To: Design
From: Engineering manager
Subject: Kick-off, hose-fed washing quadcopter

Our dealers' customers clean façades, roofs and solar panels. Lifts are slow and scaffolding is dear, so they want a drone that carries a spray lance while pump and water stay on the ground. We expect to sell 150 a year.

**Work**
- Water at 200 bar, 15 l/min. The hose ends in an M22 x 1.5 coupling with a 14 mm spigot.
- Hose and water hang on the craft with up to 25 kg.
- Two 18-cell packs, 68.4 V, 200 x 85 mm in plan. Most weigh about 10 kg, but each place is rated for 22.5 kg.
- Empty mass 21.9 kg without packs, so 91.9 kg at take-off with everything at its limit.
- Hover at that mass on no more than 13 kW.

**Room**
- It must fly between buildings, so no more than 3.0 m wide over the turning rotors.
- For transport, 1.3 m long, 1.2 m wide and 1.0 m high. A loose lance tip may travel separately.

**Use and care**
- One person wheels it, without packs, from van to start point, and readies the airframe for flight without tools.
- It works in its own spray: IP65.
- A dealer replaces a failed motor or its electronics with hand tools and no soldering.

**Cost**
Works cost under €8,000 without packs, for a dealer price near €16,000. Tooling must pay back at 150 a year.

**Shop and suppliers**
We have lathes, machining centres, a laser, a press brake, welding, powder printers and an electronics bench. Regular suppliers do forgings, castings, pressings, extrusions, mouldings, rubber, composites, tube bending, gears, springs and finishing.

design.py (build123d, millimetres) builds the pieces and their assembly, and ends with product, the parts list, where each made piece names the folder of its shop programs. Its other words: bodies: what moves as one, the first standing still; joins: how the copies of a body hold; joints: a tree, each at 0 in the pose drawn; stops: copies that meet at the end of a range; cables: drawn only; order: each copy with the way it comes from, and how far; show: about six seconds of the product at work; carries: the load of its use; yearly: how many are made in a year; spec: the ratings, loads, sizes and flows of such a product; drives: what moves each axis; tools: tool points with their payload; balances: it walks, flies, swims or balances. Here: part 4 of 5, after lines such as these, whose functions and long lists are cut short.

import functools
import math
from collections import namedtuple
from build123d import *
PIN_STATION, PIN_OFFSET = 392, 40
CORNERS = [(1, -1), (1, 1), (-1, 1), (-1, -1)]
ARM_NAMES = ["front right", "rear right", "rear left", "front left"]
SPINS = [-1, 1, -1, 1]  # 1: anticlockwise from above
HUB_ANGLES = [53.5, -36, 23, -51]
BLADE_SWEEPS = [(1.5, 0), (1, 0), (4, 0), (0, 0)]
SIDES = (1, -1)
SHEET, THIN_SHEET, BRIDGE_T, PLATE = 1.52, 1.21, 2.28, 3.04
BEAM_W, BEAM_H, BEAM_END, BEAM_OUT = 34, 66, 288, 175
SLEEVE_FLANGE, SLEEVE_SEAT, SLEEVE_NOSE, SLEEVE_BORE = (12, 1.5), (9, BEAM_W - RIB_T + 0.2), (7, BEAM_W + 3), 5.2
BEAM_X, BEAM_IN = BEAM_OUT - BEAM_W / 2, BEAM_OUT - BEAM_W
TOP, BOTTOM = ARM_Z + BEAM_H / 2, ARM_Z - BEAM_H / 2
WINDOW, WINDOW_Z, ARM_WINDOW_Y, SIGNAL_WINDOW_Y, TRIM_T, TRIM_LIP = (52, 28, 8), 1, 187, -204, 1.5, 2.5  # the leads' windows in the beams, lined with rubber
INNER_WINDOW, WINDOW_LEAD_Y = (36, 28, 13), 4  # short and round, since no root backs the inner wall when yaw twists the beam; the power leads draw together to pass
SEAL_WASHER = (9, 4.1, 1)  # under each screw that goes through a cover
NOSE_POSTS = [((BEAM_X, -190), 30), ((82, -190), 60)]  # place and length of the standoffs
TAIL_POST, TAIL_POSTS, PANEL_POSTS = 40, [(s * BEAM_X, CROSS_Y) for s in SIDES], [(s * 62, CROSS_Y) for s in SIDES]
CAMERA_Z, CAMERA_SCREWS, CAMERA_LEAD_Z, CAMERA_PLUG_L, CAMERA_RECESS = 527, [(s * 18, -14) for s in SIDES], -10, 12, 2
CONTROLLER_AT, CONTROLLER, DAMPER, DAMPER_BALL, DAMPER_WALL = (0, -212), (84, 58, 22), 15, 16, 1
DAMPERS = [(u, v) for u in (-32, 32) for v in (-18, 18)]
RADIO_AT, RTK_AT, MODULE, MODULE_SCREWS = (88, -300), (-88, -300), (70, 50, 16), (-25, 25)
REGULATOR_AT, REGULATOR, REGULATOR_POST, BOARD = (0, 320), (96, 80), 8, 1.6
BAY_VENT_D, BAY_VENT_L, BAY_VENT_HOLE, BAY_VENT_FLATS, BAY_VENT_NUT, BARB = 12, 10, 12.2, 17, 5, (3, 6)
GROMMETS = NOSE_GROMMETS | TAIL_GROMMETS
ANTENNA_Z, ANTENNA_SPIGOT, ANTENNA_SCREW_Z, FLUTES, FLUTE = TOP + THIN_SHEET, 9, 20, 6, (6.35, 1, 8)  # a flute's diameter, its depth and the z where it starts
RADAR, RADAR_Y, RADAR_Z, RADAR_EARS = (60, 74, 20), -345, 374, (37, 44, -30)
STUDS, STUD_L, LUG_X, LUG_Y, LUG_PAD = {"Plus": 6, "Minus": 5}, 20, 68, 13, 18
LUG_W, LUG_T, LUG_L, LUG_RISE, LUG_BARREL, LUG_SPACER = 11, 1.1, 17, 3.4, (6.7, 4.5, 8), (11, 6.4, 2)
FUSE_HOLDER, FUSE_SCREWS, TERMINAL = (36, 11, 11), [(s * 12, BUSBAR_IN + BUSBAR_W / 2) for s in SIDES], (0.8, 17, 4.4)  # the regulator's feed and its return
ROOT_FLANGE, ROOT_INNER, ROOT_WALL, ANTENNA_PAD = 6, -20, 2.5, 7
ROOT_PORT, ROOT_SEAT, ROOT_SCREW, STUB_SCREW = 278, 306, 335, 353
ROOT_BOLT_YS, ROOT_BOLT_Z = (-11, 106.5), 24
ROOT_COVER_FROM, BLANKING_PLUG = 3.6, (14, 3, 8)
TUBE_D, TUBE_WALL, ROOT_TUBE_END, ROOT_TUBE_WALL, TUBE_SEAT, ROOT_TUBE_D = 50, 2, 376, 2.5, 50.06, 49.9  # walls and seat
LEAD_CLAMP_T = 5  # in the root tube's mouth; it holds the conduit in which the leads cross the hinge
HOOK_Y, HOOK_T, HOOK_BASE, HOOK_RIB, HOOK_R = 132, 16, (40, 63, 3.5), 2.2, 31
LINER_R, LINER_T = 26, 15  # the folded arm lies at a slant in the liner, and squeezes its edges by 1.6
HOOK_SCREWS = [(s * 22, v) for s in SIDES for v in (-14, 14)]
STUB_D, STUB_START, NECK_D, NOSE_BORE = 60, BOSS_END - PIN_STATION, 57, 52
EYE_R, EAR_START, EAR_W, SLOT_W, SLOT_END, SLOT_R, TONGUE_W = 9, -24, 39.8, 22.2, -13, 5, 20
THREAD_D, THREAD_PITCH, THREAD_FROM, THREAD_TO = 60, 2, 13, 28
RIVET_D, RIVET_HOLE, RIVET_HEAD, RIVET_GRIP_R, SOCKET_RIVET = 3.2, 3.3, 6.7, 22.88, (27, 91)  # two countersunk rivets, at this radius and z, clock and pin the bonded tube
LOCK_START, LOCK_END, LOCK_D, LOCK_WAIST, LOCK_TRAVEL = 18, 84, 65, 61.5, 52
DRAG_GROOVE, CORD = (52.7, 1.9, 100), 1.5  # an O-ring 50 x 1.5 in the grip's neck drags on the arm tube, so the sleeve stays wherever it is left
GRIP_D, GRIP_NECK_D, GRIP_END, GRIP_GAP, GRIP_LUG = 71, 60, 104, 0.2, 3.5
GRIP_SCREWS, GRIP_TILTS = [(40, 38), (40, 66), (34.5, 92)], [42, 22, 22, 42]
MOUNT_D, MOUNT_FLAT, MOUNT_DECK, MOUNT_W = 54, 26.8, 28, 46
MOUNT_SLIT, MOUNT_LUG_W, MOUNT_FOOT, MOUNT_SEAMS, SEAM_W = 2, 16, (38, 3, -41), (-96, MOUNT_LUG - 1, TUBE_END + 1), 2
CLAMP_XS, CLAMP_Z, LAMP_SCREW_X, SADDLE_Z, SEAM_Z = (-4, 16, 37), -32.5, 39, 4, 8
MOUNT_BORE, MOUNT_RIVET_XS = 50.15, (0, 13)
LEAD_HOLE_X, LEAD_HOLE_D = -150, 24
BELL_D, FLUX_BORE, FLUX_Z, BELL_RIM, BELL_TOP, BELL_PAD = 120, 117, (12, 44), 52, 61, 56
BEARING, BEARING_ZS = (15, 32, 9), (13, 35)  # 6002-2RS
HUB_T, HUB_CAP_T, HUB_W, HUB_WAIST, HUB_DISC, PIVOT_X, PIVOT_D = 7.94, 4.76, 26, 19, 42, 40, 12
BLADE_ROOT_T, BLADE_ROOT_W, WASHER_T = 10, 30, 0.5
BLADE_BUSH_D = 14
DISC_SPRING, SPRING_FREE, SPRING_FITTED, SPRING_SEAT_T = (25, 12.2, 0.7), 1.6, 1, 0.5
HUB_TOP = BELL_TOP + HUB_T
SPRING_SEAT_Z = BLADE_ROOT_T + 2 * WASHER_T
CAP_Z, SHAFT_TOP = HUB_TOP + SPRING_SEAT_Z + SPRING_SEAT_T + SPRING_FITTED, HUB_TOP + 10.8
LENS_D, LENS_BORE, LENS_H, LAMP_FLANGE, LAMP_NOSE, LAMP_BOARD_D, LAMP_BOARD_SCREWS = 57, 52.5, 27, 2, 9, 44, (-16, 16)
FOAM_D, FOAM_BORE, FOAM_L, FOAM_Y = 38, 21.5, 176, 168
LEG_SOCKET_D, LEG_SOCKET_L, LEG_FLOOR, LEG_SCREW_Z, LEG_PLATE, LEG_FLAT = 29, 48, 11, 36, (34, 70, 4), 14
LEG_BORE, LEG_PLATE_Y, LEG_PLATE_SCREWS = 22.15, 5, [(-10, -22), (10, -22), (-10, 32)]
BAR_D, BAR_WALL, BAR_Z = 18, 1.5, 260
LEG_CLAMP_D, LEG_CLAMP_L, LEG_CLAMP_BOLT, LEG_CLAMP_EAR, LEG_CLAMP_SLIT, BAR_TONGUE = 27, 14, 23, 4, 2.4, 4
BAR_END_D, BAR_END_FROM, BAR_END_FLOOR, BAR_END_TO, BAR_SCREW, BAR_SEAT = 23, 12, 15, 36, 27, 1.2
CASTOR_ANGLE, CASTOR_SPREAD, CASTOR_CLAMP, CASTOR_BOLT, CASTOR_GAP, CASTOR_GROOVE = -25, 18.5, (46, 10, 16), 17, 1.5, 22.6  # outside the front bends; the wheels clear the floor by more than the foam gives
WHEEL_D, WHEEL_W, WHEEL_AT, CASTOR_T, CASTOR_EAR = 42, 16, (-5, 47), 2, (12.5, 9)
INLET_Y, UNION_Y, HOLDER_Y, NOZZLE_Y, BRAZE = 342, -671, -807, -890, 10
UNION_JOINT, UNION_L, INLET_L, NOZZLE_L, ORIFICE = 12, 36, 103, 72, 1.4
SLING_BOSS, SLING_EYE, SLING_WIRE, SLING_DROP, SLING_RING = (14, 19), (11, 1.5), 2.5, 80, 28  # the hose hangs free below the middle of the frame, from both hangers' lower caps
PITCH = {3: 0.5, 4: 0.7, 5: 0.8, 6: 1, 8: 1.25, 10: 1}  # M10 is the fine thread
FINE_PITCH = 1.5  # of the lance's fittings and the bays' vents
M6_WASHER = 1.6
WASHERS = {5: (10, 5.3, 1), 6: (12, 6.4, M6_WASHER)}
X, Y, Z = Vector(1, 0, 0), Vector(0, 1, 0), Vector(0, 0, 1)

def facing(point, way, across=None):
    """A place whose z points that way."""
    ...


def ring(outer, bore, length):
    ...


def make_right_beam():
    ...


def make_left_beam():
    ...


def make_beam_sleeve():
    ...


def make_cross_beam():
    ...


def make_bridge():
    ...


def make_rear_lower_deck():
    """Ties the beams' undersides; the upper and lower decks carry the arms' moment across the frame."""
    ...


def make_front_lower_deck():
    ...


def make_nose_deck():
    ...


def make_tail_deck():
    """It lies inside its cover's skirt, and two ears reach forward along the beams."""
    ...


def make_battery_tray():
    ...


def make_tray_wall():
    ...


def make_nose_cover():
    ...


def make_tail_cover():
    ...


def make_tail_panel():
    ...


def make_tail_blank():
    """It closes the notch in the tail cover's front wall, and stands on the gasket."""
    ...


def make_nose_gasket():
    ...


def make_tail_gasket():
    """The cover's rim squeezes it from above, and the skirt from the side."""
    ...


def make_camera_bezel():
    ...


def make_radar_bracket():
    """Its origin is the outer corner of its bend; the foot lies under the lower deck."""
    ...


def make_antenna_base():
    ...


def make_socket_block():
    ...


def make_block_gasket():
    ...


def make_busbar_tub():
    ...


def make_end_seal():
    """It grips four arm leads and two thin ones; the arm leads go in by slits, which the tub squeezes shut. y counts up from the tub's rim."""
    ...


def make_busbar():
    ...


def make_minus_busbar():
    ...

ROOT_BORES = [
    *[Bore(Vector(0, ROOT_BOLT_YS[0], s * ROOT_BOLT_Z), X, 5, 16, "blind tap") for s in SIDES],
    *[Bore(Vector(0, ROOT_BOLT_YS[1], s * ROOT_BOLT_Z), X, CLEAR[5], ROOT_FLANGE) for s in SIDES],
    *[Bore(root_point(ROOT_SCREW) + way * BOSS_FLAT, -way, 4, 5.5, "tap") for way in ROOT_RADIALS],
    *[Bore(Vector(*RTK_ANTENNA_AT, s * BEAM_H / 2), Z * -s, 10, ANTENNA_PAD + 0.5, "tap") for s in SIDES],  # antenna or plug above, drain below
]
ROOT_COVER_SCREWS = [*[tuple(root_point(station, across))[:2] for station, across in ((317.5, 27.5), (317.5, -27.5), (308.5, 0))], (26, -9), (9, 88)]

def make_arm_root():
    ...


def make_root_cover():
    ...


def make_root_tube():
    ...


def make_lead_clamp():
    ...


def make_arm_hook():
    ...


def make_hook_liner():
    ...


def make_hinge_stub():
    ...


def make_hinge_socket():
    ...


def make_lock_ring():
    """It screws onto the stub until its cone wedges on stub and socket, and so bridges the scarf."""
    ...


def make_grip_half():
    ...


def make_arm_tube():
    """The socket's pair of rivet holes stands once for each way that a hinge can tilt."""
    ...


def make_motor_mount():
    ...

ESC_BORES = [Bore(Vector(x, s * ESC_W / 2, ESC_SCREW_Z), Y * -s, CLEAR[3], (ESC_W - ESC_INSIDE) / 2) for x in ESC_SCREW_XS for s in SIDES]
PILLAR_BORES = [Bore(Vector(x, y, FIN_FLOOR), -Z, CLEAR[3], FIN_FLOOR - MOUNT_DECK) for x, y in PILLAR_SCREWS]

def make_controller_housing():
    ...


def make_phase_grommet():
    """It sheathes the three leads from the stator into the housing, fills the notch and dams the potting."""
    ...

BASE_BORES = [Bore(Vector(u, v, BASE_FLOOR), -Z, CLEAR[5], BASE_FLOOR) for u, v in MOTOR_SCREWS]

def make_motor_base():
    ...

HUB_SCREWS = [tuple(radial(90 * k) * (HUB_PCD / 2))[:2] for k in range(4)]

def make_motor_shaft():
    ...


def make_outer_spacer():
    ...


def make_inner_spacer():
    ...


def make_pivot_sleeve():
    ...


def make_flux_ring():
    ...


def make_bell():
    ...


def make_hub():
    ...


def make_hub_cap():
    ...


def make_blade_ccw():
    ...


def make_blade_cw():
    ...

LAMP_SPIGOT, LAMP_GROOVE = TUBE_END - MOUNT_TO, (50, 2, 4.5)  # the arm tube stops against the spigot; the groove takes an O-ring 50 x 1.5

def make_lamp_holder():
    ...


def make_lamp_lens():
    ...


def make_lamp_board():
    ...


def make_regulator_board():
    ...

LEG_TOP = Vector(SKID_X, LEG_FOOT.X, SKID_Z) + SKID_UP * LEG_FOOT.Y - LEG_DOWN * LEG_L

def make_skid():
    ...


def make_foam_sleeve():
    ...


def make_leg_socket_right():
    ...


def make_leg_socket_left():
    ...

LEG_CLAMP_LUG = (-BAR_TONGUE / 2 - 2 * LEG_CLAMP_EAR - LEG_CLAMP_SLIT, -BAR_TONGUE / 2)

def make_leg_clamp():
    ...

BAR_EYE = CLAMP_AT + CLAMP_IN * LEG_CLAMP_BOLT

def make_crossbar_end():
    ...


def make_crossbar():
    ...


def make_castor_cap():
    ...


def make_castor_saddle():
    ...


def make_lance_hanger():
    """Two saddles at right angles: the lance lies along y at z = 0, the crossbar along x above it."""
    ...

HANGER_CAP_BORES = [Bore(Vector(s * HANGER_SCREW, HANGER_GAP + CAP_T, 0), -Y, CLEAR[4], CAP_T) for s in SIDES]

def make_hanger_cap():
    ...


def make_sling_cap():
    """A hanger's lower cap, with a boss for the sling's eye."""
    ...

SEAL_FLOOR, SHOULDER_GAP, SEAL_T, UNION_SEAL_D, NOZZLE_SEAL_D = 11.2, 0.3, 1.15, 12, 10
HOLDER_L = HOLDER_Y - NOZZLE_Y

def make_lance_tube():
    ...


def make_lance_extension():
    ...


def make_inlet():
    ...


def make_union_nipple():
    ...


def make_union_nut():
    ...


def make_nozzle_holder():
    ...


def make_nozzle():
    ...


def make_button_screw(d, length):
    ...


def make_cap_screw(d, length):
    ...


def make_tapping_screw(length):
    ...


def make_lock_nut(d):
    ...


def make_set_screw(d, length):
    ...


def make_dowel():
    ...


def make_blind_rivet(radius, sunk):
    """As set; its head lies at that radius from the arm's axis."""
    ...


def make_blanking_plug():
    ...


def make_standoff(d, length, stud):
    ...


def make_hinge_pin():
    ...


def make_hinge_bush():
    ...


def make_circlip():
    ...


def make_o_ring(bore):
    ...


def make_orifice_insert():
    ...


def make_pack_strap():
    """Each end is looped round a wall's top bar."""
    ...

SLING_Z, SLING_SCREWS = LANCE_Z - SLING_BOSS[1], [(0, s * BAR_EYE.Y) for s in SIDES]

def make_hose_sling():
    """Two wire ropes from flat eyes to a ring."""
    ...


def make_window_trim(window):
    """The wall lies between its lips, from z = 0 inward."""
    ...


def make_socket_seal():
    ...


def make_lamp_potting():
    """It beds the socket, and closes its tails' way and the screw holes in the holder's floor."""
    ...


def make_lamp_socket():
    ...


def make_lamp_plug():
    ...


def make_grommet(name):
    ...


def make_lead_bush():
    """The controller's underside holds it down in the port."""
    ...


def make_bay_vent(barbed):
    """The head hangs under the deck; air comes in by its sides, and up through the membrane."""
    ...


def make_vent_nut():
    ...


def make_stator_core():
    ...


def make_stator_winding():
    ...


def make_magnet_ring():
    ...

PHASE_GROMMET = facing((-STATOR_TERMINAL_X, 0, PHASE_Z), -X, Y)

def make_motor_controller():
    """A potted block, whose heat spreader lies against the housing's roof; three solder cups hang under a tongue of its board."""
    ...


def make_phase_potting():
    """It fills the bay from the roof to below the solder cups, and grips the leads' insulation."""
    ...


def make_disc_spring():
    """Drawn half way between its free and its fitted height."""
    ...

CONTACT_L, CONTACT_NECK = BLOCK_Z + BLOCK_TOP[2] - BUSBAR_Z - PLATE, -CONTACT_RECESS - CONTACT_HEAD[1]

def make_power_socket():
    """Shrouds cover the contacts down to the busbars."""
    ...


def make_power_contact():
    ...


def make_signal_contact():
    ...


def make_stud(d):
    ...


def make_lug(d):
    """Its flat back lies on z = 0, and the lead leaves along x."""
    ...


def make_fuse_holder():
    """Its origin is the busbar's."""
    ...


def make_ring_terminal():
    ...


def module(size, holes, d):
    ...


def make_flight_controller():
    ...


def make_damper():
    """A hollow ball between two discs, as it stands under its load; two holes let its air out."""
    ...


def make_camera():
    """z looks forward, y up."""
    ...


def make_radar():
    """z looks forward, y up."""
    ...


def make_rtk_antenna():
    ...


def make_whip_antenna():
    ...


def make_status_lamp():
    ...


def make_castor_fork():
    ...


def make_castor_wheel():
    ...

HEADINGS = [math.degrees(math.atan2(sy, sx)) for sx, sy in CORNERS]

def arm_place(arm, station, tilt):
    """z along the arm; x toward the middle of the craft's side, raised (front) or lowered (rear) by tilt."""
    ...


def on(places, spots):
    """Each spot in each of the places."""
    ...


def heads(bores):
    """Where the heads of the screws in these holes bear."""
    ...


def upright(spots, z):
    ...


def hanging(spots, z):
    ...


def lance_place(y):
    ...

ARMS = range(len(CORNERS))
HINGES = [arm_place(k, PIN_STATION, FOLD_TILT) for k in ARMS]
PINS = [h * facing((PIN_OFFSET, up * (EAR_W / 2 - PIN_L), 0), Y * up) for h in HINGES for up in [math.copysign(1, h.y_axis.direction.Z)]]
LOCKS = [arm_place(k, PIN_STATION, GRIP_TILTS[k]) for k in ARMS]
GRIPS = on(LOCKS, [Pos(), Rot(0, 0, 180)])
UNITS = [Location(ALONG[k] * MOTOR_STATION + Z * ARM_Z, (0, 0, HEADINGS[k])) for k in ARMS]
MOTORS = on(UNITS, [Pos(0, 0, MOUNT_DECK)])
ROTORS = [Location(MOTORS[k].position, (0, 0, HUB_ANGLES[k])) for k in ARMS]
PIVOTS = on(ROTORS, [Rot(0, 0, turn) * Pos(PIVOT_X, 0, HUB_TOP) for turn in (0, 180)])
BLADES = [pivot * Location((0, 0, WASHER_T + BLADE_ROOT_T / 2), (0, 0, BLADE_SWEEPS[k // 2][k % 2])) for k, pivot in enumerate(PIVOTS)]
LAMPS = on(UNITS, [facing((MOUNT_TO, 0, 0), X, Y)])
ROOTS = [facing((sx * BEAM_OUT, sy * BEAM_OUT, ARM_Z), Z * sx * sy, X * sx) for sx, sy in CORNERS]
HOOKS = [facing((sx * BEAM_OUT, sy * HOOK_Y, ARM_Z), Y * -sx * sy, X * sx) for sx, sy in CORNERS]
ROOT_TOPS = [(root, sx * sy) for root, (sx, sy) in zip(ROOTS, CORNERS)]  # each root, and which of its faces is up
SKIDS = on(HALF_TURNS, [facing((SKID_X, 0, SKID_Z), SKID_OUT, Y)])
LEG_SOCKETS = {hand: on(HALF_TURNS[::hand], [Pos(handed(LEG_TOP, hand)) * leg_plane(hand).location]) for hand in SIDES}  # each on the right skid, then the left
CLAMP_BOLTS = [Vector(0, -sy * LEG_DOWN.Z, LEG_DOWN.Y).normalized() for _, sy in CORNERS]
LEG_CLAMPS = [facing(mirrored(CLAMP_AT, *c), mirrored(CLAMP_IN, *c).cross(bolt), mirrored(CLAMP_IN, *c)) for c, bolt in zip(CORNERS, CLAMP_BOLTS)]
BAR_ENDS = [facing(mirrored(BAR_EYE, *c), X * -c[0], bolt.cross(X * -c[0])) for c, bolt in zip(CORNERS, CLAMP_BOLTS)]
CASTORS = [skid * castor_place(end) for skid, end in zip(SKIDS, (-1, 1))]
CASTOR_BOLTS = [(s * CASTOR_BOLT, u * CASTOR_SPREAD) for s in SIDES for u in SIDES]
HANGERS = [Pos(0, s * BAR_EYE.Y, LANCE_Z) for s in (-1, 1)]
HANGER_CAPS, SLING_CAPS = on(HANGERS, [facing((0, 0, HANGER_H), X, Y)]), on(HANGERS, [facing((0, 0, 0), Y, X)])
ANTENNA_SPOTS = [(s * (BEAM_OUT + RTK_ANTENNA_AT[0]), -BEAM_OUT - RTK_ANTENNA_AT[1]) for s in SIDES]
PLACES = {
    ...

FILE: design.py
    "Root cover screw": [root * facing((x, y, up * (BEAM_H / 2 + THIN_SHEET)), Z * up) for root, up in ROOT_TOPS for x, y in ROOT_COVER_SCREWS],
    "Blanking plug": upright([(x, -y) for x, y in ANTENNA_SPOTS], ANTENNA_Z),
    "Root screw": on(ROOTS, [facing((-BEAM_W - SLEEVE_FLANGE[1], ROOT_BOLT_YS[0], s * ROOT_BOLT_Z), -X) for s in SIDES]),
    "Root bolt": on(ROOTS, [facing((ROOT_FLANGE, ROOT_BOLT_YS[1], s * ROOT_BOLT_Z), X) for s in SIDES]),
    "Root nut": on(ROOTS, [facing((-BEAM_W - SLEEVE_FLANGE[1], ROOT_BOLT_YS[1], s * ROOT_BOLT_Z), -X) for s in SIDES]),
    "Beam sleeve": on(ROOTS, [facing((-BEAM_W, y, s * ROOT_BOLT_Z), X, Y) for y in ROOT_BOLT_YS for s in SIDES]),
    "Hook liner": on(HOOKS, [Pos(0, 0, -LINER_T / 2)]), "Arm hook": HOOKS, "Hook screw": on(HOOKS, [facing((HOOK_BASE[2] - 0.1, u, v), X) for u, v in HOOK_SCREWS]),
    "Root tube": [arm_place(k, ROOT_SEAT, 0) for k in ARMS], "Boss screw": on(ROOTS, heads(ROOT_BORES[4:8])), "Lead clamp": [arm_place(k, ROOT_TUBE_END - LEAD_CLAMP_T, 0) for k in ARMS],
    "Hinge stub": HINGES, "Stub screw": on(HINGES, [facing((0, s * (STUB_D / 2 - 0.5), STUB_SCREW - PIN_STATION), Y * s) for s in SIDES]),
    "Hinge socket": HINGES, "Hinge bush": on(HINGES, [facing((PIN_OFFSET, s * TONGUE_W / 2, 0), Y * s) for s in SIDES]),
    "Hinge pin": PINS, "Pin washer": on(PINS, hanging([(0, 0)], 0)), "Pin nut": on(PINS, hanging([(0, 0)], -M6_WASHER)),
    "Socket rivet": on(HINGES, [facing((0, s * SOCKET_RIVET[0], SOCKET_RIVET[1]), Y * s) for s in SIDES]), "Drag ring": on(LOCKS, [Pos(0, 0, DRAG_GROOVE[2] + DRAG_GROOVE[1] / 2)]),
    "Lock ring": LOCKS, "Grip half": GRIPS, "Grip screw": on(GRIPS, [facing((x, GRIP_GAP + GRIP_LUG, z), Y) for x, z in GRIP_SCREWS]),
    "Arm tube": UNITS,
    # propulsion units
    "Motor mount": UNITS, "Clamp screw": on(UNITS, [facing((x, MOUNT_LUG_W / 2, CLAMP_Z), Y) for x in CLAMP_XS]),
    "Mount rivet": on(UNITS, [facing((x, s * MOUNT_FLAT, 0), Y * s) for x in MOUNT_RIVET_XS for s in SIDES]),
    "Phase grommet": on(UNITS, [PHASE_GROMMET]), "Phase potting": UNITS, "Pillar screw": on(UNITS, heads(PILLAR_BORES)), "Lamp socket": LAMPS, "Lamp plug": LAMPS,
    "Lead bush": on(UNITS, [Pos(LEAD_HOLE_X, 0, MOUNT_DECK)]), "Controller housing": UNITS, "Motor controller": UNITS, "Housing screw": on(UNITS, heads(ESC_BORES)),
    "Lamp holder": LAMPS, "Lamp lens": on(LAMPS, [Pos(0, 0, LAMP_FLANGE)]), "Lamp board": on(LAMPS, [Pos(0, 0, LAMP_NOSE)]), "Lamp seal": on(LAMPS, [Pos(0, 0, LAMP_GROOVE[2] + LAMP_GROOVE[1] / 2)]),
    "Lamp potting": on(LAMPS, [Pos(0, 0, LAMP_NOSE)]), "Lamp board screw": on(LAMPS, upright([(x, 0) for x in LAMP_BOARD_SCREWS], LAMP_NOSE + BOARD)), "Lamp screw": on(UNITS, [facing((LAMP_SCREW_X, s * MOUNT_FLAT, 0), Y * s) for s in SIDES]),
    "Motor base": MOTORS, "Base screw": on(MOTORS, heads(BASE_BORES)), "Stator core": MOTORS, "Stator winding": MOTORS,
    "Bearing outer ring": on(MOTORS, [Pos(0, 0, z) for z in BEARING_ZS]), "Bearing inner ring": on(ROTORS, [Pos(0, 0, z) for z in BEARING_ZS]),
    "Outer spacer": on(MOTORS, [Pos(0, 0, BEARING_ZS[0] + BEARING[2])]), "Inner spacer": on(ROTORS, [Pos(0, 0, BEARING_ZS[0] + BEARING[2])]),
    "Circlip": on(MOTORS, [Pos(0, 0, BEARING_ZS[0] - 1.2)]),
    "Motor shaft": ROTORS, "Shaft washer": on(ROTORS, hanging([(0, 0)], BEARING_ZS[0])), "Shaft screw": on(ROTORS, hanging([(0, 0)], BEARING_ZS[0] - M6_WASHER)),
    "Bell": ROTORS, "Flux ring": on(ROTORS, [Pos(0, 0, FLUX_Z[0])]), "Magnet ring": ROTORS,
    "Hub": on(ROTORS, [Pos(0, 0, BELL_TOP)]), "Hub screw": on(ROTORS, upright(HUB_SCREWS, HUB_TOP)), "Hub cap": on(ROTORS, [Pos(0, 0, CAP_Z)]),
    "Pivot sleeve": PIVOTS, "Blade washer": on(PIVOTS, [Pos(), Pos(0, 0, WASHER_T + BLADE_ROOT_T)]), "Blade bolt": on(PIVOTS, [Pos(0, 0, CAP_Z - HUB_TOP + HUB_CAP_T)]),
    "Spring seat": on(PIVOTS, [Pos(0, 0, SPRING_SEAT_Z)]), "Disc spring": on(PIVOTS, [Pos(0, 0, SPRING_SEAT_Z + SPRING_SEAT_T)]),
    "Blade bush": on(BLADES, [Pos(0, 0, -BLADE_ROOT_T / 2)]),
    "Blade CCW": [b for k, b in enumerate(BLADES) if SPINS[k // 2] > 0], "Blade CW": [b for k, b in enumerate(BLADES) if SPINS[k // 2] < 0],
    # landing gear and lance
    "Skid": SKIDS, "Foam sleeve": on(SKIDS, [facing((s * FOAM_Y - FOAM_L / 2, 0, 0), X) for s in SIDES]),
    "Leg socket right": LEG_SOCKETS[1], "Leg socket left": LEG_SOCKETS[-1],
    "Leg screw": [LEG_SOCKETS[hand][k] * facing((LEG_FLAT, 0, LEG_SCREW_Z), X) for k in (0, 1) for hand in SIDES],
    "Leg nut": [LEG_SOCKETS[hand][k] * facing((-LEG_FLAT, 0, LEG_SCREW_Z), -X) for k in (0, 1) for hand in SIDES],
    "Leg plate screw": hanging([(sx * (BEAM_X + u), sy * (LEG_TOP.Y + v)) for sx, sy in CORNERS for u, v in LEG_PLATE_SCREWS], BOTTOM - LEG_PLATE[2]),
    "Leg clamp": LEG_CLAMPS, "Leg clamp bolt": on(LEG_CLAMPS, [facing((LEG_CLAMP_BOLT, BAR_TONGUE / 2, 0), Y)]),
    "Leg clamp nut": on(LEG_CLAMPS, [facing((LEG_CLAMP_BOLT, LEG_CLAMP_LUG[0], 0), -Y)]),
    "Crossbar": [facing((0, CORNERS[k][1] * BAR_EYE.Y, BAR_Z), X, CLAMP_BOLTS[k].cross(X)) for k in (0, 1)],
    "Crossbar end": BAR_ENDS, "Crossbar screw": on(BAR_ENDS, [facing((0, BAR_END_D / 2 - BAR_SEAT, BAR_SCREW), Y)]), "Crossbar nut": on(BAR_ENDS, [facing((0, BAR_SEAT - BAR_END_D / 2, BAR_SCREW), -Y)]),
    "Castor cap": on(CASTORS, [facing((0, u * CASTOR_SPREAD, 0), -Z, X * -u) for u in SIDES]), "Castor saddle": on(CASTORS, [facing((0, u * CASTOR_SPREAD, 0), Z, X * u) for u in SIDES]),
    "Castor fork": on(CASTORS, [Pos(0, 0, CASTOR_CLAMP[2])]), "Castor wheel": on(CASTORS, [facing((0, WHEEL_AT[0], CASTOR_CLAMP[2] + WHEEL_AT[1]), X)]),
    "Castor bolt": on(CASTORS, hanging(CASTOR_BOLTS, -CASTOR_EAR[1])), "Castor nut": on(CASTORS, upright(CASTOR_BOLTS, CASTOR_CLAMP[2] + CASTOR_T)),
    "Lance hanger": HANGERS, "Hanger cap": HANGER_CAPS, "Sling cap": SLING_CAPS, "Hanger screw": on(HANGER_CAPS + SLING_CAPS, heads(HANGER_CAP_BORES)),
    "Hose sling": [Pos(0, 0, SLING_Z)], "Sling screw": hanging(SLING_SCREWS, SLING_Z - SLING_EYE[1]),
    "Lance tube": lance_place(INLET_Y + BRAZE), "Inlet": lance_place(INLET_Y), "Union nipple": lance_place(UNION_Y), "Union nut": lance_place(UNION_Y),
    "Union seal": lance_place(UNION_Y - UNION_JOINT - SEAL_FLOOR - SEAL_T / 2), "Lance extension": lance_place(UNION_Y - UNION_L + BRAZE),
    "Nozzle holder": lance_place(HOLDER_Y), "Nozzle seal": lance_place(NOZZLE_Y + SEAL_FLOOR + SEAL_T / 2), "Nozzle": lance_place(NOZZLE_Y), "Orifice insert": lance_place(NOZZLE_Y),
}


def copies(name, piece):
    return [place * piece for place in PLACES[name]]


if __name__ == "__main__":
    assembly = Compound(children=[
        *copies("Right beam", make_right_beam()),  # Right beam
        *copies("Left beam", make_left_beam()),  # Left beam
        *copies("Cross beam", make_cross_beam()),  # Cross beam
        *copies("Window trim", make_window_trim(WINDOW)),  # Window trim
        *copies("Inner window trim", make_window_trim(INNER_WINDOW)),  # Inner window trim
        *copies("Deck dowel", make_dowel()),  # Deck dowel
        *copies("Front lower deck", make_front_lower_deck()),  # Front lower deck
        *copies("Rear lower deck", make_rear_lower_deck()),  # Rear lower deck
        *copies("Lower deck screw", make_button_screw(4, 6)),  # Lower deck screw
        *copies("Nose deck", make_nose_deck()),  # Nose deck
        *copies("Tail deck", make_tail_deck()),  # Tail deck
        *copies("Deck screw", make_button_screw(4, 6)),  # Deck screw
        *copies("Bridge", make_bridge()),  # Bridge
        *copies("Bridge screw", make_button_screw(4, 8)),  # Bridge screw
        *copies("Battery tray", make_battery_tray()),  # Battery tray
        *copies("Tray wall", make_tray_wall()),  # Tray wall
        *copies("Tray screw", make_button_screw(4, 6)),  # Tray screw
        *copies("Pack strap", make_pack_strap()),  # Pack strap
        *copies("Socket block", make_socket_block()),  # Socket block
        *copies("Power socket", make_power_socket()),  # Power socket
        *copies("Power contact", make_power_contact()),  # Power contact
        *copies("Signal contact", make_signal_contact()),  # Signal contact
        *copies("Socket seal", make_socket_seal()),  # Socket seal
        *copies("Socket screw", make_tapping_screw(9.5)),  # Socket screw
        *copies("Busbar", make_busbar()),  # Busbar
        *copies("Minus busbar", make_minus_busbar()),  # Minus busbar
        *copies("Busbar screw", make_cap_screw(5, 10)),  # Busbar screw
        *copies("Plus stud", make_stud(STUDS["Plus"])),  # Plus stud
        *copies("Plus lug", make_lug(STUDS["Plus"])),  # Plus lug
        *copies("Plus washer", ring(*WASHERS[STUDS["Plus"]])),  # Plus washer
        *copies("Plus nut", make_lock_nut(STUDS["Plus"])),  # Plus nut
        *copies("Minus stud", make_stud(STUDS["Minus"])),  # Minus stud
        *copies("Minus lug", make_lug(STUDS["Minus"])),  # Minus lug
        *copies("Minus washer", ring(*WASHERS[STUDS["Minus"]])),  # Minus washer
        *copies("Minus nut", make_lock_nut(STUDS["Minus"])),  # Minus nut
        *copies("Lug spacer", ring(*LUG_SPACER)),  # Lug spacer
        *copies("Fuse holder", make_fuse_holder()),  # Fuse holder
        *copies("Fuse screw", make_button_screw(3, 8)),  # Fuse screw
        *copies("Return terminal", make_ring_terminal()),  # Return terminal
        *copies("Return bolt", make_button_screw(3, 10)),  # Return bolt
        *copies("Return nut", make_lock_nut(3)),  # Return nut
        *copies("Block gasket", make_block_gasket()),  # Block gasket
        *copies("End seal", make_end_seal()),  # End seal
        *copies("Busbar tub", make_busbar_tub()),  # Busbar tub
        *copies("Block screw", make_tapping_screw(22)),  # Block screw
        *copies("Nose cover", make_nose_cover()),  # Nose cover
        *copies("Tail cover", make_tail_cover()),  # Tail cover
        *copies("Nose gasket", make_nose_gasket()),  # Nose gasket
        *copies("Tail gasket", make_tail_gasket()),  # Tail gasket

        *copies("Tail blank", make_tail_blank()),  # Tail blank
        *copies("Short standoff", make_standoff(4, NOSE_POSTS[0][1], 8)),  # Short standoff
        *copies("Long standoff", make_standoff(4, NOSE_POSTS[1][1], 0)),  # Long standoff
        *copies("Tail standoff", make_standoff(4, TAIL_POST, 8)),  # Tail standoff
        *copies("Standoff screw", make_button_screw(4, 8)),  # Standoff screw
        *copies("Sealing washer", ring(*SEAL_WASHER)),  # Sealing washer
        *copies("Cover screw", make_button_screw(4, 10)),  # Cover screw
        *copies("Nose screw", make_tapping_screw(9.5)),  # Nose screw
        *copies("Tail panel", make_tail_panel()),  # Tail panel
        *copies("Panel screw", make_button_screw(4, 12)),  # Panel screw
        *copies("Status lamp", make_status_lamp()),  # Status lamp
        *copies("Camera bezel", make_camera_bezel()),  # Camera bezel
        *copies("Bezel screw", make_tapping_screw(9.5)),  # Bezel screw
        *copies("Camera", make_camera()),  # Camera
        *copies("Camera screw", make_button_screw(3, 10)),  # Camera screw
        *copies("Flight controller", make_flight_controller()),  # Flight controller
        *copies("Damper", make_damper()),  # Damper
        *copies("Damper screw", make_button_screw(4, 6)),  # Damper screw
        *copies("Radio link", module(MODULE, [(u, 0) for u in MODULE_SCREWS], 3)),  # Radio link
        *copies("RTK receiver", module(MODULE, [(u, 0) for u in MODULE_SCREWS], 3)),  # RTK receiver
        *copies("Module screw", make_button_screw(3, 6)),  # Module screw
        *copies("Regulator board", make_regulator_board()),  # Regulator board
        *copies("Board standoff", make_standoff(3, REGULATOR_POST, 0)),  # Board standoff
        *copies("Board screw", make_button_screw(3, 5)),  # Board screw
        *copies("Right grommet", make_grommet("Right grommet")),  # Right grommet
        *copies("Left grommet", make_grommet("Left grommet")),  # Left grommet
        *copies("Front grommet", make_grommet("Front grommet")),  # Front grommet
        *copies("Feed grommet", make_grommet("Feed grommet")),  # Feed grommet
        *copies("Supply grommet", make_grommet("Supply grommet")),  # Supply grommet
        *copies("Bay vent", make_bay_vent(False)),  # Bay vent
        *copies("Static port", make_bay_vent(True)),  # Static port
        *copies("Vent nut", make_vent_nut()),  # Vent nut
        *copies("Antenna base", make_antenna_base()),  # Antenna base
        *copies("RTK antenna", make_rtk_antenna()),  # RTK antenna
        *copies("Antenna screw", make_set_screw(3, 4)),  # Antenna screw
        *copies("Whip antenna", make_whip_antenna()),  # Whip antenna
        *copies("Whip nut", make_lock_nut(6)),  # Whip nut
        *copies("Radar bracket", make_radar_bracket()),  # Radar bracket
        *copies("Radar", make_radar()),  # Radar
        *copies("Radar screw", make_button_screw(3, 8)),  # Radar screw
        *copies("Bracket bolt", make_button_screw(3, 10)),  # Bracket bolt
        *copies("Bracket nut", make_lock_nut(3)),  # Bracket nut
        *copies("Foot screw", make_button_screw(4, 10)),  # Foot screw
        *copies("Arm root", make_arm_root()),  # Arm root
        *copies("Root cover", make_root_cover()),  # Root cover
        *copies("Root cover screw", make_button_screw(3, 5)),  # Root cover screw
        *copies("Blanking plug", make_blanking_plug()),  # Blanking plug
        *copies("Root screw", make_cap_screw(5, 50)),  # Root screw
        *copies("Root bolt", make_button_screw(5, 50)),  # Root bolt
        *copies("Root nut", make_lock_nut(5)),  # Root nut
        *copies("Beam sleeve", make_beam_sleeve()),  # Beam sleeve
        *copies("Arm hook", make_arm_hook()),  # Arm hook
        *copies("Hook screw", make_button_screw(3, 8)),  # Hook screw
        *copies("Hook liner", make_hook_liner()),  # Hook liner
        *copies("Root tube", make_root_tube()),  # Root tube
        *copies("Boss screw", make_button_screw(4, 8)),  # Boss screw
        *copies("Lead clamp", make_lead_clamp()),  # Lead clamp
        *copies("Hinge stub", make_hinge_stub()),  # Hinge stub
        *copies("Stub screw", make_button_screw(4, 8)),  # Stub screw
        *copies("Hinge socket", make_hinge_socket()),  # Hinge socket
        *copies("Hinge bush", make_hinge_bush()),  # Hinge bush
        *copies("Hinge pin", make_hinge_pin()),  # Hinge pin
        *copies("Pin washer", ring(*WASHERS[6])),  # Pin washer
        *copies("Pin nut", make_lock_nut(6)),  # Pin nut
        *copies("Drag ring", make_o_ring(DRAG_GROOVE[0] - 2 * CORD)),  # Drag ring
        *copies("Lock ring", make_lock_ring()),  # Lock ring
        *copies("Grip half", make_grip_half()),  # Grip half
        *copies("Grip screw", make_tapping_screw(13)),  # Grip screw
        *copies("Arm tube", make_arm_tube()),  # Arm tube
        *copies("Socket rivet", make_blind_rivet(SOCKET_RIVET[0], True)),  # Socket rivet
        *copies("Motor mount", make_motor_mount()),  # Motor mount
        *copies("Clamp screw", make_cap_screw(4, 16)),  # Clamp screw
        *copies("Mount rivet", make_blind_rivet(MOUNT_FLAT, False)),  # Mount rivet
        *copies("Phase grommet", make_phase_grommet()),  # Phase grommet
        *copies("Phase potting", make_phase_potting()),  # Phase potting
        *copies("Pillar screw", make_button_screw(3, 30)),  # Pillar screw
        *copies("Lead bush", make_lead_bush()),  # Lead bush
        *copies("Controller housing", make_controller_housing()),  # Controller housing
        *copies("Motor controller", make_motor_controller()),  # Motor controller
        *copies("Housing screw", make_button_screw(3, 8)),  # Housing screw
        *copies("Lamp holder", make_lamp_holder()),  # Lamp holder
        *copies("Lamp lens", make_lamp_lens()),  # Lamp lens
        *copies("Lamp board", make_lamp_board()),  # Lamp board
        *copies("Lamp seal", make_o_ring(LAMP_GROOVE[0])),  # Lamp seal
        *copies("Lamp potting", make_lamp_potting()),  # Lamp potting
        *copies("Lamp socket", make_lamp_socket()),  # Lamp socket
        *copies("Lamp plug", make_lamp_plug()),  # Lamp plug
        *copies("Lamp board screw", make_button_screw(3, 5)),  # Lamp board screw
        *copies("Lamp screw", make_button_screw(3, 6)),  # Lamp screw
        *copies("Motor base", make_motor_base()),  # Motor base
        *copies("Base screw", make_cap_screw(5, 12)),  # Base screw
        *copies("Stator core", make_stator_core()),  # Stator core
        *copies("Stator winding", make_stator_winding()),  # Stator winding
        *copies("Bearing outer ring", ring(BEARING[1], 20.6, BEARING[2])),  # Bearing outer ring
        *copies("Bearing inner ring", ring(20.4, BEARING[0], BEARING[2])),  # Bearing inner ring
        *copies("Outer spacer", make_outer_spacer()),  # Outer spacer
        *copies("Inner spacer", make_inner_spacer()),  # Inner spacer
        *copies("Circlip", make_circlip()),  # Circlip
        *copies("Motor shaft", make_motor_shaft()),  # Motor shaft
        *copies("Shaft washer", ring(18, 6.4, M6_WASHER)),  # Shaft washer
        *copies("Shaft screw", make_button_screw(6, 12)),  # Shaft screw
        *copies("Bell", make_bell()),  # Bell
        *copies("Flux ring", make_flux_ring()),  # Flux ring
        *copies("Magnet ring", make_magnet_ring()),  # Magnet ring
        *copies("Hub", make_hub()),  # Hub
        *copies("Hub screw", make_button_screw(4, 20)),  # Hub screw
        *copies("Hub cap", make_hub_cap()),  # Hub cap
        *copies("Pivot sleeve", make_pivot_sleeve()),  # Pivot sleeve
        *copies("Blade washer", ring(HUB_W, PIVOT_D + 0.1, WASHER_T)),  # Blade washer
        *copies("Blade bush", ring(BLADE_BUSH_D + 0.04, PIVOT_D, BLADE_ROOT_T)),  # Blade bush
        *copies("Spring seat", ring(HUB_W, DISC_SPRING[1], SPRING_SEAT_T)),  # Spring seat
        *copies("Disc spring", make_disc_spring()),  # Disc spring
        *copies("Blade bolt", make_cap_screw(8, 25)),  # Blade bolt
        *copies("Blade CCW", make_blade_ccw()),  # Blade CCW
        *copies("Blade CW", make_blade_cw()),  # Blade CW
        *copies("Skid", make_skid()),  # Skid
        *copies("Foam sleeve", make_foam_sleeve()),  # Foam sleeve
        *copies("Leg socket right", make_leg_socket_right()),  # Leg socket right
        *copies("Leg socket left", make_leg_socket_left()),  # Leg socket left
        *copies("Leg screw", make_button_screw(4, 35)),  # Leg screw
        *copies("Leg nut", make_lock_nut(4)),  # Leg nut
        *copies("Leg plate screw", make_button_screw(4, 10)),  # Leg plate screw
        *copies("Leg clamp", make_leg_clamp()),  # Leg clamp
        *copies("Leg clamp bolt", make_button_screw(4, 20)),  # Leg clamp bolt
        *copies("Leg clamp nut", make_lock_nut(4)),  # Leg clamp nut
        *copies("Crossbar", make_crossbar()),  # Crossbar
        *copies("Crossbar end", make_crossbar_end()),  # Crossbar end
        *copies("Crossbar screw", make_button_screw(3, 25)),  # Crossbar screw
        *copies("Crossbar nut", make_lock_nut(3)),  # Crossbar nut
        *copies("Castor cap", make_castor_cap()),  # Castor cap
        *copies("Castor saddle", make_castor_saddle()),  # Castor saddle
        *copies("Castor fork", make_castor_fork()),  # Castor fork
        *copies("Castor wheel", make_castor_wheel()),  # Castor wheel
        *copies("Castor bolt", make_button_screw(4, 35)),  # Castor bolt
        *copies("Castor nut", make_lock_nut(4)),  # Castor nut
        *copies("Lance hanger", make_lance_hanger()),  # Lance hanger
        *copies("Hanger cap", make_hanger_cap()),  # Hanger cap
        *copies("Sling cap", make_sling_cap()),  # Sling cap
        *copies("Hanger screw", make_button_screw(4, 12)),  # Hanger screw
        *copies("Hose sling", make_hose_sling()),  # Hose sling
        *copies("Sling screw", make_button_screw(5, 10)),  # Sling screw
        *copies("Lance tube", make_lance_tube()),  # Lance tube
        *copies("Inlet", make_inlet()),  # Inlet
        *copies("Union nipple", make_union_nipple()),  # Union nipple
        *copies("Union nut", make_union_nut()),  # Union nut
        *copies("Union seal", make_o_ring(UNION_SEAL_D - 2 * CORD)),  # Union seal
        *copies("Lance extension", make_lance_extension()),  # Lance extension
        *copies("Nozzle holder", make_nozzle_holder()),  # Nozzle holder
        *copies("Nozzle seal", make_o_ring(NOZZLE_SEAL_D - 2 * CORD)),  # Nozzle seal
        *copies("Nozzle", make_nozzle()),  # Nozzle
        *copies("Orifice insert", make_orifice_insert()),  # Orifice insert
    ])


# ================================================================ the product
AL_6061, AL_6063, AL_7075, AL_5052 = "aluminium 6061-T6", "aluminium 6063-T6", "aluminium 7075-T6", "aluminium 5052-H32"
AL_CAST = "aluminium A356"  # the foundry heat-treats its castings to T6 before they are machined
ANODISED, BLACK, BLACK_PLASTIC, RED, CARBON = "#1c1c1e anodised", "#1c1c1e paint", "#202022 plastic", "#e62e1e plastic", "#262628 plastic"
MOTOR_NAME = "frameless outrunner motor set 111 x 22, 36N42P, 60 rpm/V, 18S"
SOCKET_NAME = "anti-spark battery socket 2 + 3 poles, keyed, finger-safe, sealed, 250 A, 400 A peak, panel mount"
CASTOR_NAME = "fixed castor, polyurethane 42 x 16, plate 46 x 47, 25 kg"


def made(folder, material, finish, *threads):
    return {"folder": folder, "material": material, "finish": finish, **({"threads": list(threads)} if threads else {})}


def standard(name, finish="stainless steel"):
    return {"bought": name, "finish": finish}


def thread(male, d, start, end, pitch=None):
    return {"male": male, "d": d, "pitch": pitch or PITCH[d], "from": list(start), "to": list(end)}


def axial(male, d, pitch, start, end):
    return thread(male, d, (0, 0, start), (0, 0, end), pitch)


def unit(name, material, finish, grams, threads=()):
    return {"bought": name, "material": material, "finish": finish, "grams": grams, **({"threads": threads} if threads else {})}


def standoff(d, length, stud):
    ends = [thread(True, d, (0, 0, 0), (0, 0, -stud))] if stud else [thread(False, d, (0, 0, 0), (0, 0, 8))] * (length > 16)
    return unit(f"hexagon standoff M{d} x {length}" + f" + {stud}" * bool(stud) + ", aluminium", "aluminium", "aluminium", round(length * d * d / 150, 1), [thread(False, d, (0, 0, length), (0, 0, length - 8)), *ends])


BEARING_NAME = "sealed deep groove ball bearing 6002-2RS, 15 x 32 x 9"
BAY_VENT_THREAD = [axial(True, BAY_VENT_D, FINE_PITCH, 0, BAY_VENT_L)]
MODULE_THREADS = [thread(False, 3, (u, 0, 0), (u, 0, 7)) for u in MODULE_SCREWS]
PIECES = {
    "Right beam": made("right_beam", AL_6063, ANODISED),
    "Left beam": made("left_beam", AL_6063, ANODISED),
    "Cross beam": made("cross_beam", AL_6063, ANODISED),
    "Window trim": {**unit("oblong rubber grommet for a 52 x 28 window, 1.5 mm panel", "rubber EPDM", "black rubber", 1.7), "flexible": True},
    "Inner window trim": {**unit("oblong rubber grommet for a 36 x 28 window, 1.5 mm panel", "rubber EPDM", "black rubber", 1.2), "flexible": True},
    "Deck dowel": standard("ISO2338 5x6"),
    "Front lower deck": made("front_lower_deck", AL_5052, ANODISED),
    "Rear lower deck": made("rear_lower_deck", AL_5052, ANODISED),
    "Lower deck screw": standard("ISO7380 M4x6"),
    "Nose deck": made("nose_deck", AL_5052, ANODISED),
    "Tail deck": made("tail_deck", AL_5052, ANODISED),
    "Deck screw": standard("ISO7380 M4x6"),
    "Bridge": made("bridge", AL_5052, ANODISED),
    "Bridge screw": standard("ISO7380 M4x8"),
    "Battery tray": made("battery_tray", AL_5052, BLACK),
    "Tray wall": made("tray_wall", AL_5052, BLACK),
    "Tray screw": standard("ISO7380 M4x6", "blackened steel"),
    "Pack strap": {**unit("hook-and-loop battery strap 15 x 400", "nylon webbing", "black fabric", 6), "flexible": True},
    "Socket block": made("socket_block", "PA12", BLACK_PLASTIC),
    "Power socket": unit(SOCKET_NAME, "PA6-GF30 V0", BLACK_PLASTIC, 19),
    "Power contact": unit(SOCKET_NAME, "copper", "gold", 27, [thread(False, 5, (0, 0, -CONTACT_L), (0, 0, 10 - CONTACT_L))]),
    "Signal contact": unit(SOCKET_NAME, "brass", "gold", 0.45),
    "Socket seal": unit("polyurethane potting compound", "polyurethane", "black rubber", 0.3),
    "Socket screw": standard("TAPPING 2.9x9.5"),
    "Busbar": made("busbar", "copper", "copper"),
    "Minus busbar": made("minus_busbar", "copper", "copper"),
    "Busbar screw": standard("ISO4762 M5x10"),
    "Plus stud": standard("STUD M6x20"),
    "Plus lug": unit("crimp ring terminal 10 mm2, M6, tinned", "copper", "tin", 2.4),
    "Plus washer": standard("ISO7089 M6"),
    "Plus nut": standard("ISO7040 M6"),
    "Minus stud": standard("STUD M5x20"),
    "Minus lug": unit("crimp ring terminal 10 mm2, M5, tinned", "copper", "tin", 2.4),
    "Minus washer": standard("ISO7089 M5"),
    "Minus nut": standard("ISO7040 M5"),
    "Lug spacer": unit("tinned copper washer 6.4 x 11 x 2", "copper", "tin", 1.1),
    "Fuse holder": unit("bolt-on insulated fuse holder with 5 x 20 ceramic fuse, 5 A 125 V DC", "PBT-GF30 V0", BLACK_PLASTIC, 8, [thread(False, 3, (x, y, 0), (x, y, 6)) for x, y in FUSE_SCREWS]),
    "Fuse screw": standard("ISO7380 M3x8"),
    "Return terminal": unit("crimp ring terminal M3, red", "copper", "tin", 0.5),
    "Return bolt": standard("ISO7380 M3x10"),
    "Return nut": standard("ISO10511 M3"),
    "Block gasket": made("block_gasket", "foam", "black foam"),
    "End seal": made("end_seal", "rubber EPDM", "black rubber"),
    "Busbar tub": made("busbar_tub", "PA12", BLACK_PLASTIC),
    "Block screw": standard("TAPPING 2.9x22"),
    "Nose cover": made("nose_cover", "ASA", RED),
    "Tail cover": made("tail_cover", "ASA", RED),
    "Nose gasket": made("nose_gasket", "foam", "black foam"),
    "Tail gasket": made("tail_gasket", "foam", "black foam"),
    "Tail blank": made("tail_blank", AL_5052, ANODISED),
    "Short standoff": standoff(4, NOSE_POSTS[0][1], 8),
    "Long standoff": standoff(4, NOSE_POSTS[1][1], 0),
    "Tail standoff": standoff(4, TAIL_POST, 8),
    "Standoff screw": standard("ISO7380 M4x8"),
    "Sealing washer": unit("sealing washer M4, 4.1 x 9 x 1, stainless with a bonded EPDM face", "stainless steel", "blackened steel", 0.3),
    "Cover screw": standard("ISO7380 M4x10", "blackened steel"),
    "Nose screw": standard("TAPPING 2.9x9.5"),
    "Tail panel": made("tail_panel", AL_5052, "#55585c paint"),
    "Panel screw": standard("ISO7380 M4x12"),
    "Status lamp": unit("sealed addressable RGB status lamp 12 V 1 W, with plug", "PC", "dark grey plastic", 6),
    "Camera bezel": made("camera_bezel", "PA12", BLACK_PLASTIC),
    "Bezel screw": standard("TAPPING 2.9x9.5"),
    "Camera": unit("FPV camera with searchlight 12 V 6 W, IP67", "PC-ABS", BLACK_PLASTIC, 60, [thread(False, 3, (u, v, 0), (u, v, 6)) for u, v in CAMERA_SCREWS]),
    "Camera screw": standard("ISO7380 M3x10"),
    "Flight controller": unit("flight controller with IMU, ported barometer, CAN and two redundant power inputs, 12 V 5 W", AL_6061, "dark grey paint", 110, [thread(False, 4, (u, v, 0), (u, v, 7)) for u, v in DAMPERS]),
    "Damper": unit("hollow silicone gel ball mount 16 x 15 M4, stud and tapped hole, 0.15 N/mm", "silicone", "grey rubber", 4, [thread(False, 4, (0, 0, 0), (0, 0, 6)), thread(True, 4, (0, 0, DAMPER), (0, 0, DAMPER + 6))]),
    "Damper screw": standard("ISO7380 M4x6"),
    "Radio link": unit("2.4 GHz control and video air unit 12 V 4 W", AL_6061, BLACK, 70, MODULE_THREADS),
    "RTK receiver": unit("dual-antenna RTK receiver with compass 12 V 2 W", AL_6061, "grey paint", 60, MODULE_THREADS),
    "Module screw": standard("ISO7380 M3x6"),
    "Regulator board": made("regulator_board", "FR4", "green"),
    "Board standoff": standoff(3, REGULATOR_POST, 0),
    "Board screw": standard("ISO7380 M3x5"),
    **{name: {**unit("membrane grommet for a 20 mm hole, 1.5 mm panel, pierced " + " + ".join(f"{d:g}" for *_, d in leads.values()), "rubber EPDM", "black rubber", 1.4), "flexible": True}
       for name, (_, leads) in GROMMETS.items()},
    "Bay vent": unit("membrane vent M12 x 1.5 with O-ring, IP67, 2 l/min at 70 mbar", "PA6", BLACK_PLASTIC, 2, BAY_VENT_THREAD),
    "Static port": unit("membrane vent M12 x 1.5 with O-ring and 3 mm hose barb, IP67", "PA6", BLACK_PLASTIC, 2.5, BAY_VENT_THREAD),
    "Vent nut": unit("polyamide counter nut M12 x 1.5", "PA6", BLACK_PLASTIC, 0.8, [axial(False, BAY_VENT_D, FINE_PITCH, 0, BAY_VENT_NUT)]),
    "Antenna base": made("antenna_base", AL_6061, ANODISED, axial(True, 10, PITCH[10], -2, -8)),
    "RTK antenna": unit("GNSS helix antenna L1/L2 with MMCX lead", "PC-ABS", BLACK_PLASTIC, 18),
    "Antenna screw": standard("ISO4026 M3x4"),
    "Whip antenna": unit("2.4 GHz whip antenna, bulkhead mount", "TPU", BLACK_PLASTIC, 16, [thread(True, 6, (0, 0, 0), (0, 0, 10))]),
    "Whip nut": standard("ISO7040 M6"),
    "Radar bracket": made("radar_bracket", AL_5052, ANODISED),
    "Radar": unit("77 GHz obstacle radar 12 V 2 W, CAN, IP67", "PBT-GF30", "#2c2d30 plastic", 80, [thread(False, 3, (s * RADAR_EARS[0], RADAR_EARS[1], 0), (s * RADAR_EARS[0], RADAR_EARS[1], 5)) for s in SIDES]),
    "Radar screw": standard("ISO7380 M3x8", "blackened steel"),
    "Bracket bolt": standard("ISO7380 M3x10"),
    "Bracket nut": standard("ISO10511 M3"),
    "Foot screw": standard("ISO7380 M4x10"),
    "Arm root": made("arm_root", AL_CAST, BLACK, *[thread(False, b.d, b.at, b.at + b.along * ANTENNA_PAD) for b in ROOT_BORES[-2:]]),
    "Root cover": made("root_cover", AL_5052, ANODISED),
    "Root cover screw": standard("ISO7380 M3x5"),
    "Blanking plug": unit("nylon blanking plug M10 x 1", "PA6", BLACK_PLASTIC, 1.1, [thread(True, 10, (0, 0, 0), (0, 0, -BLANKING_PLUG[2]))]),
    "Root screw": standard("ISO4762 M5x50"),
    "Root bolt": standard("ISO7380 M5x50"),
    "Root nut": standard("ISO7040 M5"),
    "Beam sleeve": made("beam_sleeve", AL_6061, "aluminium"),
    "Arm hook": made("arm_hook", "PA6-GF30", BLACK_PLASTIC),
    "Hook screw": standard("ISO7380 M3x8"),
    "Hook liner": made("hook_liner", "rubber EPDM", "black rubber"),
    "Root tube": made("root_tube", AL_6061, ANODISED),
    "Boss screw": standard("ISO7380 M4x8"),
    "Lead clamp": made("lead_clamp", "rubber EPDM", "black rubber"),
    "Hinge stub": made("hinge_stub", AL_6061, ANODISED, axial(True, THREAD_D, THREAD_PITCH, THREAD_FROM, THREAD_TO)),
    "Stub screw": standard("ISO7380 M4x8"),
    "Hinge socket": made("hinge_socket", AL_6061, ANODISED),
    "Hinge bush": unit("flanged composite bush 8 x 10 x 7.5, flange 15", "mild steel strip with sintered bronze and PTFE lining", "tin-plated steel", 2.33),
    "Hinge pin": unit("shoulder screw 8 x 40, M6, ISO 7379, 12.9, zinc flake", "alloy steel 42CrMo4", "zinc steel", 23, [thread(True, 6, (0, 0, -2.6), (0, 0, -11))]),
    "Pin washer": standard("ISO7089 M6"),
    "Pin nut": standard("ISO7040 M6"),
    "Drag ring": {"bought": "ORING 50x1.5", "material": "rubber EPDM"},
    "Lock ring": made("lock_ring", AL_6061, ANODISED, axial(False, THREAD_D, THREAD_PITCH, LOCK_START, THREAD_TO)),
    "Grip half": made("grip_half", "PA6-GF30", BLACK_PLASTIC),
    "Grip screw": standard("TAPPING 2.9x13"),
    "Arm tube": unit("roll-wrapped carbon fibre tube 50 x 46, cut to 608, ported and drilled", "carbon fibre composite", CARBON, 275),
    "Socket rivet": {**unit("blind rivet 3.2 x 8, countersunk, stainless", "stainless steel", "stainless steel", 0.5), "set": True},
    "Motor mount": made("motor_mount", AL_6063, ANODISED),
    "Clamp screw": standard("ISO4762 M4x16"),
    "Mount rivet": {**unit("blind rivet 3.2 x 8, dome head, stainless", "stainless steel", "blackened steel", 0.6), "set": True},
    "Phase grommet": made("phase_grommet", "rubber EPDM", "black rubber"),
    "Phase potting": unit("polyurethane potting compound", "polyurethane", "black rubber", 4.5),
    "Pillar screw": standard("ISO7380 M3x30"),
    "Lead bush": unit("push-in membrane bush for a 24 mm hole, pierced 6.5 + 6.5 + 4 + 1.4 + 1.4", "rubber EPDM", "black rubber", 2.4),
    "Controller housing": made("controller_housing", AL_6061, ANODISED),
    "Motor controller": unit("potted sensorless FOC motor controller, 18S 80 V, 100 A, 160 A peak, CAN, with flying leads and phase solder cups", "FR4", BLACK_PLASTIC, 150),
    "Housing screw": standard("ISO7380 M3x8"),
    "Lamp holder": made("lamp_holder", AL_6061, ANODISED),
    "Lamp lens": made("lamp_lens", "PC", "#eceef4 plastic"),
    "Lamp board": made("lamp_board", "FR4", "white"),
    "Lamp seal": {"bought": "ORING 50x1.5", "material": "silicone"},
    "Lamp potting": unit("polyurethane potting compound", "polyurethane", "black rubber", 4.8),
    "Lamp socket": unit("sealed keyed 2-pole socket with tails, 3 A, IP67", "PBT-GF30", "white plastic", 0.8),
    "Lamp plug": unit("sealed keyed 2-pole latching plug, 3 A, IP67", "PBT-GF30", "white plastic", 0.9),
    "Lamp board screw": standard("ISO7380 M3x5"),
    "Lamp screw": standard("ISO7380 M3x6"),
    "Motor base": made("motor_base", AL_6061, ANODISED),
    "Base screw": standard("ISO4762 M5x12"),
    "Stator core": unit(MOTOR_NAME, "electrical steel M270-35A", "steel", 480),
    "Stator winding": unit(MOTOR_NAME, "copper", "copper", 260),
    "Bearing outer ring": unit(BEARING_NAME, "bearing steel 100Cr6", "steel", 19),
    "Bearing inner ring": unit(BEARING_NAME, "bearing steel 100Cr6", "steel", 11),
    "Outer spacer": made("outer_spacer", AL_6061, "aluminium"),
    "Inner spacer": made("inner_spacer", "stainless steel 303", "stainless steel"),
    "Circlip": {**unit("bore circlip DIN 472 32 x 1.2, groove 33.7 x 1.3", "spring steel", "blackened spring steel", 2.3), "flexible": True},
    "Motor shaft": made("motor_shaft", "stainless steel 420", "stainless steel"),
    "Shaft washer": unit("large washer ISO 7093 M6, 6.4 x 18 x 1.6", "stainless steel", "stainless steel", 2.8),
    "Shaft screw": standard("ISO7380 M6x12"),
    "Bell": made("bell", AL_6061, ANODISED),
    "Flux ring": made("flux_ring", "mild steel S235", BLACK),
    "Magnet ring": unit(MOTOR_NAME, "neodymium magnet", "nickel", 130),
    "Hub": made("hub", AL_7075, ANODISED),
    "Hub screw": standard("ISO7380 M4x20"),
    "Hub cap": made("hub_cap", AL_7075, ANODISED),
    "Pivot sleeve": made("pivot_sleeve", "stainless steel 303", "stainless steel"),
    "Blade washer": unit("glass-filled PTFE blade washer 12 x 26 x 0.5", "PTFE", BLACK_PLASTIC, 0.45),
    "Blade bush": unit("wrapped composite bush 12 x 14 x 10", "mild steel strip with sintered bronze and PTFE lining", "tin-plated steel", 3.06),
    "Spring seat": unit("shim washer 12 x 26 x 0.5, hard stainless", "stainless steel", "stainless steel", 1.6),
    "Disc spring": {**unit("disc spring DIN 2093 C, 25 x 12.2 x 0.7, 600 N, stainless", "stainless spring steel 1.4568", "stainless steel", 2.05), "flexible": True},
    "Blade bolt": standard("ISO4762 M8x25"),
    "Blade CCW": unit("carbon folding propeller blade 48 x 17.5, CCW", "carbon fibre composite", CARBON, 165),
    "Blade CW": unit("carbon folding propeller blade 48 x 17.5, CW", "carbon fibre composite", CARBON, 165),
    "Skid": made("skid", AL_6061, ANODISED),
    "Foam sleeve": made("foam_sleeve", "foam", "#2a2a2c foam"),
    "Leg socket right": made("leg_socket_right", AL_CAST, BLACK),
    "Leg socket left": made("leg_socket_left", AL_CAST, BLACK),
    "Leg screw": standard("ISO7380 M4x35"),
    "Leg nut": standard("ISO10511 M4"),
    "Leg plate screw": standard("ISO7380 M4x10"),
    "Leg clamp": made("leg_clamp", AL_6063, ANODISED),
    "Leg clamp bolt": standard("ISO7380 M4x20"),
    "Leg clamp nut": standard("ISO10511 M4"),
    "Crossbar": made("crossbar", AL_6061, ANODISED),
    "Crossbar end": made("crossbar_end", AL_6061, ANODISED),
    "Crossbar screw": standard("ISO7380 M3x25"),
    "Crossbar nut": standard("ISO10511 M3"),
    "Castor cap": made("castor_cap", AL_6061, "aluminium"),
    "Castor saddle": made("castor_saddle", AL_6061, "aluminium"),
    "Castor fork": unit(CASTOR_NAME, "zinc steel", "zinc steel", 60),
    "Castor wheel": unit(CASTOR_NAME, "polyurethane", "#d8402c plastic", 22),
    "Castor bolt": standard("ISO7380 M4x35"),
    "Castor nut": standard("ISO10511 M4"),
    "Lance hanger": made("lance_hanger", AL_6061, ANODISED),
    "Hanger cap": made("hanger_cap", AL_6061, ANODISED),
    "Sling cap": made("sling_cap", AL_6061, ANODISED),
    "Hanger screw": standard("ISO7380 M4x12"),
    "Hose sling": {**unit("two-leg wire rope sling 2.5 mm with ring and flat eyes, 150 kg", "stainless steel 316", "stainless steel", 29), "flexible": True},
    "Sling screw": standard("ISO7380 M5x10"),
    "Lance tube": made("lance_tube", "stainless steel 316", BLACK),
    "Inlet": made("inlet", "brass C360", "brass", axial(True, 22, FINE_PITCH, -INLET_L, 14 - INLET_L)),
    "Union nipple": made("union_nipple", "brass C360", "brass", axial(True, 18, FINE_PITCH, UNION_JOINT - SHOULDER_GAP + 2.5, UNION_JOINT + SEAL_FLOOR)),
    "Union nut": made("union_nut", "brass C360", "brass", axial(False, 18, FINE_PITCH, UNION_JOINT, UNION_JOINT + 8)),
    "Union seal": {"bought": "ORING 9x1.5", "material": "rubber FKM"},
    "Lance extension": made("lance_extension", "stainless steel 316", BLACK),
    "Nozzle holder": made("nozzle_holder", "brass C360", "brass", axial(False, 14, FINE_PITCH, HOLDER_L - 8, HOLDER_L)),
    "Nozzle seal": {"bought": "ORING 7x1.5", "material": "rubber FKM"},
    "Nozzle": made("nozzle", "brass C360", "brass", axial(True, 14, FINE_PITCH, -SEAL_FLOOR, SHOULDER_GAP - 2.5)),
    "Orifice insert": unit("ceramic orifice insert 1.4 mm, 6.4 x 6, 275 bar", "alumina ceramic", "white", 0.6),
}


def numbered(name, part=0, parts=1):
    """The names of a piece's copies, or of one equal share of them."""
    count = len(PLACES[name]) // parts
    return [f"{name}-{k + 1}" for k in range(part * count, (part + 1) * count)]


def share(names, part, parts=len(CORNERS)):
    return [copy for name in names for copy in numbered(name, part, parts)]


def paired(many, few, how):
    """Joins each copy of one piece to the copy of another that it sits on."""
    return [[copy, host, how] for k, host in enumerate(numbered(few)) for copy in numbered(many, k, len(PLACES[few]))]


def xyz(vector):
    return [round(value, 5) for value in vector]


def way(place, direction):
    return (place * Pos(direction)).position - place.position


# ---- bodies and joints
ARM_PIECES = ["Hinge socket", "Hinge bush", "Socket rivet", "Arm tube", "Motor mount", "Clamp screw", "Mount rivet", "Lead bush", "Phase grommet", "Phase potting", "Pillar screw", "Controller housing", "Motor controller", "Housing screw",
              "Lamp holder", "Lamp lens", "Lamp board", "Lamp seal", "Lamp potting", "Lamp socket", "Lamp plug", "Lamp board screw", "Lamp screw",
              "Motor base", "Base screw", "Stator core", "Stator winding", "Bearing outer ring", "Outer spacer", "Circlip"]
LOCK_PIECES = ["Lock ring", "Grip half", "Grip screw", "Drag ring"]
ROTOR_PIECES = ["Bearing inner ring", "Inner spacer", "Motor shaft", "Shaft washer", "Shaft screw", "Bell", "Flux ring", "Magnet ring", "Hub", "Hub screw", "Hub cap", "Pivot sleeve", "Blade washer", "Spring seat", "Disc spring", "Blade bolt"]
BLADE_COPIES = [numbered("Blade CCW" if SPINS[k] > 0 else "Blade CW", k // 2, 2) for k in ARMS]
UNLOCKED = 360 * LOCK_TRAVEL / THREAD_PITCH  # the ring leaves the stub's thread after five turns, slides the rest and folds with the arm
BLADE_LEAD, BLADE_LAG = 142, 122  # until the blade meets a hub screw or the hub
STOW_TURNS = [0, -5, 5, 0]  # the rear blades lie a little outward, clear of the front locks
HOOK_OF = [1, 0, 3, 2]  # each arm folds into the hook at the other end of its side; there the liner holds it, and not the lock ring


def stowed(arm):
    """The hub across the arm, and both blades lying back along it."""
    name, turn = ARM_NAMES[arm], (HEADINGS[arm] + 90 + STOW_TURNS[arm] - HUB_ANGLES[arm]) % 360
    return {f"{name} rotor": turn - 360 * (SPINS[arm] < 0), **{f"{name} blade {k + 1}": s * 90 - BLADE_SWEEPS[arm][k] for k, s in enumerate(SIDES)}}


BODIES, JOINTS = {"frame": []}, []
